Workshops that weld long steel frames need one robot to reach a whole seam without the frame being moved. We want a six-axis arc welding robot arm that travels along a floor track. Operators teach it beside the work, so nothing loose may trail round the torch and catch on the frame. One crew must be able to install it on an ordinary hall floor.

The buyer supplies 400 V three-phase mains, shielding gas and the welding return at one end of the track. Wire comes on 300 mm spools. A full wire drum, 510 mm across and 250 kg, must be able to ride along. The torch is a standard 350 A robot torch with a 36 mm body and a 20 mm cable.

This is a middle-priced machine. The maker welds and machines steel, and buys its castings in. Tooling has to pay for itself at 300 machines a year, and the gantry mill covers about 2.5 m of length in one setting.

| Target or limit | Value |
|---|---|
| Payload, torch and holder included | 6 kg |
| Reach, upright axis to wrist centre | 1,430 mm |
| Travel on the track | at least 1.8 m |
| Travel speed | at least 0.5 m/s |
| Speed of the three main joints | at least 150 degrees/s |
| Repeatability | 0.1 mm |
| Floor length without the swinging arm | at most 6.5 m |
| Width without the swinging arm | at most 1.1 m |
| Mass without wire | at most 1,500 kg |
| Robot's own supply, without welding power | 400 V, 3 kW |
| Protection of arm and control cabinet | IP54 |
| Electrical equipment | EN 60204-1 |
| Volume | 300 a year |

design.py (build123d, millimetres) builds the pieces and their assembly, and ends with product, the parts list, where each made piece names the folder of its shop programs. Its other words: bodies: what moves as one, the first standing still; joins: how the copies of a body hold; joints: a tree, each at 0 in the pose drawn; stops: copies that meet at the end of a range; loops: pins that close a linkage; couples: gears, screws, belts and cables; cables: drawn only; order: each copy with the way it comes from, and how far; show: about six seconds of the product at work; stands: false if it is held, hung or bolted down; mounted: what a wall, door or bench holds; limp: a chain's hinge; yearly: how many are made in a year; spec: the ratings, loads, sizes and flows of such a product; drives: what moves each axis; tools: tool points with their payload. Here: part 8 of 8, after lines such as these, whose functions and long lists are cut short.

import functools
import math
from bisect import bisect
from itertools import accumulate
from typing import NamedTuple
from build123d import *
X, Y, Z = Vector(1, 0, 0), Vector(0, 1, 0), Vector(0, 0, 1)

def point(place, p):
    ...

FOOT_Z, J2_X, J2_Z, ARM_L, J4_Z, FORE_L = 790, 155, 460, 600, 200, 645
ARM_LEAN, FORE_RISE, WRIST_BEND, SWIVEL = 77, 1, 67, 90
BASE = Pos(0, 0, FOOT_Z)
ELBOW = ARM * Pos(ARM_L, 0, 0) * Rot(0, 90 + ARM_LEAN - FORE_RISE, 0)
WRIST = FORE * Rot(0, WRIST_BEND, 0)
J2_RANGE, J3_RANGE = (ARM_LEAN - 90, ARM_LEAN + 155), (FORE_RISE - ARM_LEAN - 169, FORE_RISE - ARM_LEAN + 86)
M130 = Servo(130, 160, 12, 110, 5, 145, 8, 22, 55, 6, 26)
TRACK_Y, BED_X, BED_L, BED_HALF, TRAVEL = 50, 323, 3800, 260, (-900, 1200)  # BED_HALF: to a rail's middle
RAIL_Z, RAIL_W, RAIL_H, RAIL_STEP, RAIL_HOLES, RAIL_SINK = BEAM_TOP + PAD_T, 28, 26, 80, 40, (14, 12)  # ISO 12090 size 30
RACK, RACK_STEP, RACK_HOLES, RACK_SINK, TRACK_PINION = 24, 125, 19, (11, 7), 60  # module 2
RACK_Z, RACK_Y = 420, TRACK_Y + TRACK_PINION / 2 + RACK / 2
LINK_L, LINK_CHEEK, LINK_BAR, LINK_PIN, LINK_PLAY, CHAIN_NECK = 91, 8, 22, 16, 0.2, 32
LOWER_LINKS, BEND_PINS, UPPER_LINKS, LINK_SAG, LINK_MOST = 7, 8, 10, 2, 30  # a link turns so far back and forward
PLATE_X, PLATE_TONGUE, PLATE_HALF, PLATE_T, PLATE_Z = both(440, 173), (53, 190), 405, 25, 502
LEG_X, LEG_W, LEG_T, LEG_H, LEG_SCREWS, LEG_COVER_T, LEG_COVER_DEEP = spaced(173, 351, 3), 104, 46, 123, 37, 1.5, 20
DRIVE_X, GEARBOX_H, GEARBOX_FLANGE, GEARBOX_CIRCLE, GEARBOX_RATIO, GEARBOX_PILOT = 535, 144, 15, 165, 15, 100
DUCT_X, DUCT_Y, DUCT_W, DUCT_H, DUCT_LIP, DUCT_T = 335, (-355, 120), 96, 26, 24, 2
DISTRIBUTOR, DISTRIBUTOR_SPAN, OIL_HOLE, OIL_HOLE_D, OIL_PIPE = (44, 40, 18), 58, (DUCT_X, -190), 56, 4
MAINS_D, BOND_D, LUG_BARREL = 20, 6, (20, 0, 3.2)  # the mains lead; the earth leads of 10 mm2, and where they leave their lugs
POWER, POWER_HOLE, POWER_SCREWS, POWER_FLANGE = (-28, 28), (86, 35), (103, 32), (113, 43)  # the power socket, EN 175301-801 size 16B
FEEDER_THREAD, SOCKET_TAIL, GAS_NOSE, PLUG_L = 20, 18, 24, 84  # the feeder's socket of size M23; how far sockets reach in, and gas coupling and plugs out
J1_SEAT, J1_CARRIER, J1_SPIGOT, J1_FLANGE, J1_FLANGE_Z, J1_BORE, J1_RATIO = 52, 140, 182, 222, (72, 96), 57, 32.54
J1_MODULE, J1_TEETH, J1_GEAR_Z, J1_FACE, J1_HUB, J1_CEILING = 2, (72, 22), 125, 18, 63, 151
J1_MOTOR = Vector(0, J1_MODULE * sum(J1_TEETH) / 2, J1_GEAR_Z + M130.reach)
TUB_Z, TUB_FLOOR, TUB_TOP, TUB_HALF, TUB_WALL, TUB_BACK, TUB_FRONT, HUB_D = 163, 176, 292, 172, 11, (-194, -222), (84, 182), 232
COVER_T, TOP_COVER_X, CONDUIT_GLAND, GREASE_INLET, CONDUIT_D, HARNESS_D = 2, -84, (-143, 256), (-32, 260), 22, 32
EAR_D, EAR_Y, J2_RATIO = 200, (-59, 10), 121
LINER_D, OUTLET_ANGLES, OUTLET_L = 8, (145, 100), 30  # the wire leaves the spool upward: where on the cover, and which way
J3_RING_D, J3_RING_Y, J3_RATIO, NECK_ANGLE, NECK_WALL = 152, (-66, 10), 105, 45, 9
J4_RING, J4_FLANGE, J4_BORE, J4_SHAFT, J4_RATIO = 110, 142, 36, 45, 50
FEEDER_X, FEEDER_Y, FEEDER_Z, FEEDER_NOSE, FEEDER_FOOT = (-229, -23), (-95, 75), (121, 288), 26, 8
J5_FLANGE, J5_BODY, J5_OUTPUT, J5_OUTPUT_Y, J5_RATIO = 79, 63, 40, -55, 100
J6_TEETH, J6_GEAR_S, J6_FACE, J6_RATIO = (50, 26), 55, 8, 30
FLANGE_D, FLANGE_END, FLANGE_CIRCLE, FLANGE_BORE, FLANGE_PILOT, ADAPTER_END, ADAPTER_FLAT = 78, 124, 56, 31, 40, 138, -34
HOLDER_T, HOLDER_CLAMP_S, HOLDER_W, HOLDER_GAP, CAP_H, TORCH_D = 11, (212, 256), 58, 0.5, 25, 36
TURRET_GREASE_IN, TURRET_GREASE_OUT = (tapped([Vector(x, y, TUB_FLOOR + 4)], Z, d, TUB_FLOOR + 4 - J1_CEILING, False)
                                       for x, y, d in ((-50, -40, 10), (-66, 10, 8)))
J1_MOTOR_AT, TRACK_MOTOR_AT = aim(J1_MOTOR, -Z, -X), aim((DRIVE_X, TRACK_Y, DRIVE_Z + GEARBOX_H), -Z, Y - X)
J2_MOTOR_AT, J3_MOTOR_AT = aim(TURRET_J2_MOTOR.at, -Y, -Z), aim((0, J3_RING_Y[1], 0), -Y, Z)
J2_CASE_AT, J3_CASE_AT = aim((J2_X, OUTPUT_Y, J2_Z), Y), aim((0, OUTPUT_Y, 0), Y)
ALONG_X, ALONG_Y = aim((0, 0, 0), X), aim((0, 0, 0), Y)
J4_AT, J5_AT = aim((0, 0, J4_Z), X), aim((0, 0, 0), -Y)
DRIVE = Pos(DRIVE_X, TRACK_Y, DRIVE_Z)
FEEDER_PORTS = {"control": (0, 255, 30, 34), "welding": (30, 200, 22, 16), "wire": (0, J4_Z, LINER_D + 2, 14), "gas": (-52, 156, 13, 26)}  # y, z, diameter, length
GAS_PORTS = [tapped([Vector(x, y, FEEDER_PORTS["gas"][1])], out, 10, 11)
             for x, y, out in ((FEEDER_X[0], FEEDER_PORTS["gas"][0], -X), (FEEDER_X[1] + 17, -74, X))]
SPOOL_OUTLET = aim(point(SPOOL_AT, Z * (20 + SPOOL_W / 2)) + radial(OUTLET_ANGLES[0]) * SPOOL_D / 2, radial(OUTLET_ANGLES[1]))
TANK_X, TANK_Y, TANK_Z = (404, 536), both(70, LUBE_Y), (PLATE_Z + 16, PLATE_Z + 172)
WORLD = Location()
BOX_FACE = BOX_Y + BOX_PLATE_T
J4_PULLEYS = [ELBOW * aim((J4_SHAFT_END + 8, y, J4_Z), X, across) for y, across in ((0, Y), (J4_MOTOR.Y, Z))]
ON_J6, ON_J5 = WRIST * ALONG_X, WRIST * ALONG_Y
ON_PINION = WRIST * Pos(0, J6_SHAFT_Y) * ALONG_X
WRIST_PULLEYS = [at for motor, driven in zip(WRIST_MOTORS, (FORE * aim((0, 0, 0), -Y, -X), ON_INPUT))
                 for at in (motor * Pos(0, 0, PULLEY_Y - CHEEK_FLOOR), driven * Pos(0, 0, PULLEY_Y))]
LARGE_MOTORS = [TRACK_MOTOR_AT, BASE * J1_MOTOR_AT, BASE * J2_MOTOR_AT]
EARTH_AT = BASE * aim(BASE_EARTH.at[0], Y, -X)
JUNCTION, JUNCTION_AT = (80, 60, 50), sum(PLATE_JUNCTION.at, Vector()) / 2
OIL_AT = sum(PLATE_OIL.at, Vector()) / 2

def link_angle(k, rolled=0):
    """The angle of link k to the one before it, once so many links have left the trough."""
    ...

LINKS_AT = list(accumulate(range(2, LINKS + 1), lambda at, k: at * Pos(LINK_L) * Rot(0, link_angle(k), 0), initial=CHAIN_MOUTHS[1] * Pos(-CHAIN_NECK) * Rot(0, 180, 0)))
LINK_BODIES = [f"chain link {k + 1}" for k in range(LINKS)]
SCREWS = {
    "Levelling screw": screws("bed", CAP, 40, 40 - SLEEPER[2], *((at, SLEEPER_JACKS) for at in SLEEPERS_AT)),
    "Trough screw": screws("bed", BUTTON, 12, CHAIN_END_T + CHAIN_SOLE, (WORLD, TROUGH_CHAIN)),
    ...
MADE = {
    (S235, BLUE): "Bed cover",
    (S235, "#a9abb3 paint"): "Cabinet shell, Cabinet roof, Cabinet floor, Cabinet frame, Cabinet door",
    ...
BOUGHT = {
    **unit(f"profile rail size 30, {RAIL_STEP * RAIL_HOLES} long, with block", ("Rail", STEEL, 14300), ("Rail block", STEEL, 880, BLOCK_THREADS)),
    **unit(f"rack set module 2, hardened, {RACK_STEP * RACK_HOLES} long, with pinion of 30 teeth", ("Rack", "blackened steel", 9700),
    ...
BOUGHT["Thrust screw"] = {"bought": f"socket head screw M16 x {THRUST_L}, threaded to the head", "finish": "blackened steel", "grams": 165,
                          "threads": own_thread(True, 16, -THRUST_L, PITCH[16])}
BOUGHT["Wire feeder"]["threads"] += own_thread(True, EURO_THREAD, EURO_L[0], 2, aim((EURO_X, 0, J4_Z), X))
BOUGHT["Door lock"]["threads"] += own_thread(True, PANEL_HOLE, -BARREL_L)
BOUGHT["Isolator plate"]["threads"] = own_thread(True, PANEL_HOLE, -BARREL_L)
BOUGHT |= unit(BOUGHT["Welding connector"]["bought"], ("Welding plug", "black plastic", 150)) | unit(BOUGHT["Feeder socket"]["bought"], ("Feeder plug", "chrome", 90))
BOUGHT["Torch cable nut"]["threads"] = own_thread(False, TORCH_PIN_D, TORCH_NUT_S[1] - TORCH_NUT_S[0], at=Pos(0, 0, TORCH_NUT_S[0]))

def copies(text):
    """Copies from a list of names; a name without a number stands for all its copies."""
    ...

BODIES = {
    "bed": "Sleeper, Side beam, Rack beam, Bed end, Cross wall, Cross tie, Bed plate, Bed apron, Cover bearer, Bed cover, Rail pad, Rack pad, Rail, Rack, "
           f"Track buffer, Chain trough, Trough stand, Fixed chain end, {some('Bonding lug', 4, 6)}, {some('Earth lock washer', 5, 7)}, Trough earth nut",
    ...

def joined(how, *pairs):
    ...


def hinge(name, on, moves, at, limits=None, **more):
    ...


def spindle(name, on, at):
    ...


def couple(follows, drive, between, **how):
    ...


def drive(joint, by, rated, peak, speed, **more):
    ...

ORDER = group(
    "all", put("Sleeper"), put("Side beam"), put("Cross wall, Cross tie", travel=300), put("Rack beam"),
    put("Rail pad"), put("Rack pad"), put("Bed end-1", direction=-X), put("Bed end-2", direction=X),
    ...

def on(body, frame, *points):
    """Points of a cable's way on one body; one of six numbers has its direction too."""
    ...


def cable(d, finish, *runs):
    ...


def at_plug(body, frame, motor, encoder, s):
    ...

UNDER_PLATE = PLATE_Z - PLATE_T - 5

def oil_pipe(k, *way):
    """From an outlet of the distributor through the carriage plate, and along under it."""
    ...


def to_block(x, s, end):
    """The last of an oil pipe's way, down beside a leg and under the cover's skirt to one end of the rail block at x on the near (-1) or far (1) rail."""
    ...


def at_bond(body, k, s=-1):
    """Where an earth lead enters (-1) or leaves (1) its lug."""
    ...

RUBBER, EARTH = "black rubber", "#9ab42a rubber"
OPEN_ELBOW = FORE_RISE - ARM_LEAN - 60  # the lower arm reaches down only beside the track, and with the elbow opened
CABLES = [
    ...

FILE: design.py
    cable(BOND_D, EARTH, at_bond("bed", 4, 1), at_bond("bed", 5)),
    *(cable(10 - 3 * e, RUBBER, on("carriage", WORLD, (JUNCTION_AT.X + 20 - 30 * e, JUNCTION_AT.Y - JUNCTION[1] / 2, PLATE_Z + 25, 0, -1, 0),
                                   (372 - 20 * e, 170, 570), (410 - 14 * e, 132, 710)),
            at_plug("carriage", TRACK_MOTOR_AT, M130, e, -1)) for e in (0, 1)),
    cable(7, RUBBER, on("carriage", WORLD, (JUNCTION_AT.X - 28, JUNCTION_AT.Y - JUNCTION[1] / 2, PLATE_Z + 25, 0, -1, 0), (340, 60, 550), (420, -90, 700),
                        (450, TANK_Y[1] - 4, 740, 0, -1, 0))),
    cable(6, "#c8a860 plastic", on("carriage", WORLD, (TANK_X[1] - 22, TANK_Y[0] + 14, TANK_Z[1] + 30, 0, 0, 1), (462, -295, 776), (340, -325, 825),
                                   (202, -375, 809), (120, -420, 734), (92, -450, 613), (131, -465, 499),
                                  (240, -460, 420), (340, -430, 445), (DUCT_X + 36, DUCT_Y[0] - 6, PLATE_Z + 10, 0, 1, 0.2),
                                   (DUCT_X, OIL_AT.Y - DISTRIBUTOR[1] / 2, PLATE_Z + 10, 0, 1, 0))),
    # Oil pipes under the carriage plate to the six rail blocks and the pinion
    oil_pipe(0, (300, -120), (262, -170), *to_block(LEG_X[1], -1, 1)), oil_pipe(1, (280, -90), (40, -150), *to_block(LEG_X[0], -1, 1)),
    oil_pipe(2, (280, -20), (40, 250), *to_block(LEG_X[0], 1, 1)), oil_pipe(3, (300, 40), *to_block(LEG_X[1], 1, 1)),
    oil_pipe(4, (400, 20), *to_block(LEG_X[2], 1, -1)),
    oil_pipe(5, (405, -20), (DRIVE_X - 70, TRACK_Y, UNDER_PLATE, 1, 0, 0), (DRIVE_X - TRACK_PINION / 2 + 3, TRACK_Y, RACK_Z + RACK + 3, 0, 0, -1)),
    oil_pipe(6, (385, -125), (415, -170), *to_block(LEG_X[2], -1, -1)),
    # The base's earth lead, J1 grease hose, gas hose into the torch cable and the collision sensor's lead
    cable(4, EARTH, on("carriage", EARTH_AT, (*LUG_BARREL, 1, 0, 0)), on("carriage", BASE, (POWER[0] - 30, BOX_FACE - SOCKET_TAIL, POWER[1] + 10, 0, 1, 0))),
    cable(6, "white plastic", on("turret", BASE, (*(TURRET_GREASE_IN.at[0] + Z * FEEDER_PORTS["gas"][3]), 0, 0, 1), (-44, -76, 240),
                                 (GREASE_INLET[0], 7 - TUB_HALF, GREASE_INLET[1], 0, -1, 0))),
    cable(6, RUBBER, on("elbow", ELBOW, (*(GAS_PORTS[1].at[0] + X * FEEDER_PORTS["gas"][3]), 1, 0, 0), (46, -55, 169), (44, -14, J4_Z - 12))),
    cable(4, RUBBER, on("flange", WRIST, (260, 0, 31, -1, 0, 0), (HOLDER_CLAMP_S[0], 0, 30, -1, 0, 0), (182, 0, 20.3, -1, 0, 0))),
    # The wire liner, 1,870 mm in one free arc on the far side; with bends of R100 the farthest pose of J2 and J3 needs 1,790
    cable(LINER_D, "clear", on("turret", BASE * SPOOL_OUTLET, (0, 0, OUTLET_L, 0, 0, 1)), on("turret", WORLD, (-345, 305, 1535)),
          on("lower arm", WORLD, (-345, 500, 1695), (-570, 690, 1730)), on("elbow", WORLD, (-860, 620, 1670), (-915, 290, 1605), (-800, 60, 1580)),
          on("elbow", ELBOW, (FEEDER_X[0] - FEEDER_PORTS["wire"][3], *FEEDER_PORTS["wire"][:2], 1, 0, 0))),
]

SEAM_LINKS, FREE_LINKS = 4, (LOWER_LINKS + 2, LOWER_LINKS + BEND_PINS + 1)


def rolled(count):
    """The track's place once so many links have left the trough, with the angles that the chain's weight and stops then give its links; two of them close the loop."""
    return {"track": 2 * LINK_L * count, **{body: link_angle(k, count) - link_angle(k) for k, body in enumerate(LINK_BODIES, 1) if k not in FREE_LINKS}}


product = {
    "name": "Six-axis arc welding robot arm on a floor track",
    "yearly": 300,
    "pieces": {**{name: {"folder": name.lower().replace(" ", "_"), "material": material, "finish": finish}
                  for (material, finish), names in MADE.items() for name in names.split(", ")}, **BOUGHT},
    "bodies": {body: copies(names) + [copy for name, entry in SCREWS.items() if entry[0] == body for copy in copies(name)] for body, names in BODIES.items()},
    "joins": [
        # MAG fillet welds
        *joined("weld", ("Side beam", "Sleeper, Bed end, Cross wall, Cross tie"), ("Rack beam", "Cross wall-2, Cross wall-3, Cross tie"),
                ("Trough stand", "Chain trough"),
                ("Pedestal column", "Pedestal foot, Pedestal top, Foot gusset, Top gusset"), ("Foot gusset", "Pedestal foot"),
                ("Top gusset", "Pedestal top"), ("Drum deck", "Drum deck rib, Drum hoop-1"),
                ("Supply deck", "Deck rib"),
                *zip(copies("Drum deck rib, Deck rib"), copies("Thrust lug")), ("Drum hoop", "Drum upright"), ("Stop dog, Jack block", "Carriage plate"),
                *zip(copies("Bed apron"), copies("Side beam")),
                ("Rail pad-1, Rail pad-2", "Side beam-1"), ("Rail pad-3, Rail pad-4", "Side beam-2"), ("Rack pad", "Rack beam"),
                ("Tow strut", "Tow foot, Tow plate"), ("Cabinet shell, Cabinet frame", "Cabinet roof, Cabinet floor"), ("Cabinet shell", "Cabinet frame")),
        *joined("glue", ("Door gasket", "Cabinet door")),
        *joined("rests", ("Teach pendant", "Pendant hook")),
        *joined("press", ("Holder dowel, Holder diamond pin", "Torch adapter"), ("Torch dowel", "Torch holder"), ("Dowel-1, Dowel-2", "Carriage plate"),
                ("Dowel-3, Dowel-4", "Pedestal top"), ("J6 lip seal, Mitre case cap", "Wrist body"), ("J1 bearing inner", "J1 wheel")),
        *joined("press", ("Flange dowel", "Tool flange"), ("J1 lip seal", "J1 wheel"), ("Standoff", "Connector plate"), ("Harness bush", "Elbow cover"),
                ("Trunnion bearing inner, Input lip seal", "Trunnion"), ("Tube grommet", "Cable tube"),
                ("Input bearing inner", "J6 input shaft"), ("Pinion bearing inner", "J6 pinion shaft")),
        *joined("glue", ("Input bearing outer", "Trunnion"), ("Pinion bearing outer", "Wrist body"), ("Trunnion bearing outer, J4 cable tube", "Forearm"),
                ("J1 bearing outer", "Turret"), ("J6 cable tube", "Tool flange"), ("Stop pin", "Base, Stop sleeve")),  # retaining compound
        *joined("snap", ("Grommet", "Elbow rear plate")),
        *joined("clamp", ("Torch body", "Torch holder, Torch clamp")),
    ],
    "joints": [
        {"name": "track", "type": "slide", "on": "bed", "moves": "carriage", "at": [LEG_X[1], TRACK_Y - BED_HALF, RAIL_Z + RAIL_H / 2], "axis": [1, 0, 0],
         "range": list(TRAVEL)},
        hinge("J1", "carriage", "turret", BASE * Pos(0, 0, J1_FLANGE_Z[0]), [-170 - SWIVEL, 170 - SWIVEL]),
        hinge("J2", "turret", "lower arm", BASE * J2_CASE_AT * Pos(0, 0, 30), list(J2_RANGE), after={"J1": -SWIVEL, "J3": OPEN_ELBOW}),
        hinge("J3", "lower arm", "elbow", ELBOW * J3_CASE_AT * Pos(0, 0, 30), list(J3_RANGE),
              after={"J1": -SWIVEL, "J2": ARM_LEAN, "J5": -WRIST_BEND}),
        hinge("J4", "elbow", "forearm", ELBOW * J4_AT * Pos(0, 0, 244), [-155, 155]),
        hinge("J5", "forearm", "wrist", ON_J5, [-130 - WRIST_BEND, 130 - WRIST_BEND], after={"J2": ARM_LEAN, "J3": FORE_RISE - ARM_LEAN}),
        hinge("J6", "wrist", "flange", ON_J6 * Pos(0, 0, 82), [-220, 220]),
        spindle("track pinion", "carriage", DRIVE), spindle("track rotor", "carriage", DRIVE * Pos(0, 0, GEARBOX_H)),
        spindle("J1 wheel", "turret", BASE * Pos(0, 0, 110)), spindle("J1 rotor", "turret", BASE * Pos(J1_MOTOR)),
        spindle("J2 rotor", "turret", LARGE_MOTORS[2]), spindle("J3 rotor", "elbow", ELBOW * J3_MOTOR_AT),
        spindle("J4 generator", "elbow", J4_PULLEYS[0]), spindle("J4 rotor", "elbow", J4_PULLEYS[1]),
        spindle("J5 generator", "forearm", WRIST_PULLEYS[1]), spindle("J5 rotor", "forearm", WRIST_PULLEYS[0]),
        spindle("J6 generator", "wrist", ON_J6 * Pos(0, 0, 82)), spindle("J6 pinion", "wrist", ON_PINION * Pos(0, 0, 40)),
        spindle("J6 input", "wrist", ON_J5 * Pos(0, 0, 70)), spindle("J6 rotor", "forearm", WRIST_PULLEYS[2]),
        *({**hinge(body, before, body, at * ALONG_Y, [-LINK_SAG - link_angle(k), LINK_MOST - link_angle(k)]), "limp": True}
          for k, (before, body, at) in enumerate(zip(["bed", *LINK_BODIES], LINK_BODIES, LINKS_AT), 1)),
    ],
    "loops": [{"between": [LINK_BODIES[-1], "carriage"], "at": list(point(LINKS_AT[-1], X * LINK_L)), "axis": [0, 1, 0]}],
    "stops": [{"joint": "track", "at": end, "between": [f"Stop dog-{k}", f"Track buffer-{k}"]} for k, end in enumerate(TRAVEL, 1)],
    "couples": [
        couple("track pinion", "track", "Track pinion, Rack", ratio=360 / (math.pi * TRACK_PINION), unit=True),
        couple("track rotor", "track pinion", "Gearbox input, Gearbox output", ratio=GEARBOX_RATIO, unit=True),
        couple("J1 wheel", "J1", "J1 centre gear, J1 reducer carrier", ratio=-J1_RATIO, unit=True),
        couple("J1 rotor", "J1 wheel", "J1 pinion, J1 wheel", ratio=-J1_TEETH[0] / J1_TEETH[1]),
        couple("J2 rotor", "J2", "J2 input gear, J2 reducer carrier", ratio=-J2_RATIO, unit=True),
        couple("J3 rotor", "J3", "J3 input gear, J3 reducer carrier", ratio=J3_RATIO, unit=True),
        couple("J4 generator", "J4", "J4 wave generator, J4 reducer output", ratio=-J4_RATIO, unit=True),
        couple("J4 rotor", "J4 generator", "J4 motor pulley, J4 pulley", belt="J4 belt-1"),
        couple("J5 generator", "J5", "J5 wave generator, J5 reducer output", ratio=J5_RATIO, unit=True),
        couple("J5 rotor", "J5 generator", "Wrist pulley-1, Wrist pulley-2", belt="J5 belt-1"),
        couple("J6 generator", "J6", "J6 wave generator, J6 reducer output", ratio=J6_RATIO + 1, unit=True),
        couple("J6 pinion", "J6 generator", "J6 pinion shaft, J6 wheel", ratio=-J6_TEETH[0] / J6_TEETH[1]),
        couple("J6 input", "J6 pinion", "Mitre gear-2, Mitre gear-1", ratio=-1),
        # The J6 rotor also turns with J5, one to one, which the controller takes out
        couple("J6 rotor", "J6 input", "Wrist pulley-3, Wrist pulley-4", belt="J6 belt-1"),
    ],
    "drives": [  # the cycloidal reducers are rated at 15 rpm
        drive("track", "Large motor-1, Large rotor-1", 2500, 7000, 660),
        drive("J1", "Large motor-2, Large rotor-2", 490, 1225, 175),
        drive("J2", "Large motor-3, Large rotor-3", 412, 1029, 175),
        drive("J3", "J3 motor, J3 rotor", 167, 412, 185),
        drive("J4", "J4 motor, J4 rotor", 45, 130, 330),
        drive("J5", "Wrist motor-1, Wrist rotor-1", 22, 54, 360),
        drive("J6", "Wrist motor-2, Wrist rotor-2", 11, 33, 600, **{"with": "J5"}),
    ],
    "tools": [{"on": "Tool flange-1", "at": list(point(WRIST, (FLANGE_END, 0, 0))), "payload_kg": 6}],  # the torch with its holder, 2 kg, is part of it
    "cables": CABLES,
    "order": ORDER,
    "show": [
        {"move": {"J1": -90, "J2": 25, "J3": -25, **rolled(0)}, "seconds": 1.0},
        {"move": {"J2": 100, "J3": -62, "J4": 30, "J5": -10, "J6": 90}, "seconds": 1.2},
        *({"move": {"J4": 30 - 15 * k, "J6": 90 - 60 * k, **rolled(k)}, "seconds": 0.5, "steady": True} for k in range(1, SEAM_LINKS + 1)),
        *({"move": {"J2": 25 + 19 * k, "J3": -25 - 9 * k, "J4": -7 * k, "J6": -37 * k, **rolled(k)}, "seconds": 0.35, "steady": True} for k in range(SEAM_LINKS)[::-1]),
        {"move": {"J1": 0, "J2": 0, "J3": 0, "J5": 0}, "seconds": 1.1},
    ],
    "stands": False,
    "mounted": copies("Sleeper, Trough stand"),
    # The mass is an estimate: arm 150 kg, welding kit 15, pedestal 75, carriage with decks 370, bed of 3.8 m 520, cabinet with pendant 85, welding supply 45
    # Arm and cabinet are IP54: motors and their plugs are sealed, and connector plate, gland plates, forearm covers and lid are set on liquid gasket.
    # The power is the robot's own; the welding supply takes 14 kVA more through its own breaker, and it and the feeder are IP23 as bought
    "spec": {"grams": 1_260_000, "volts": 400, "watts": 3000, "ip": 54},
}
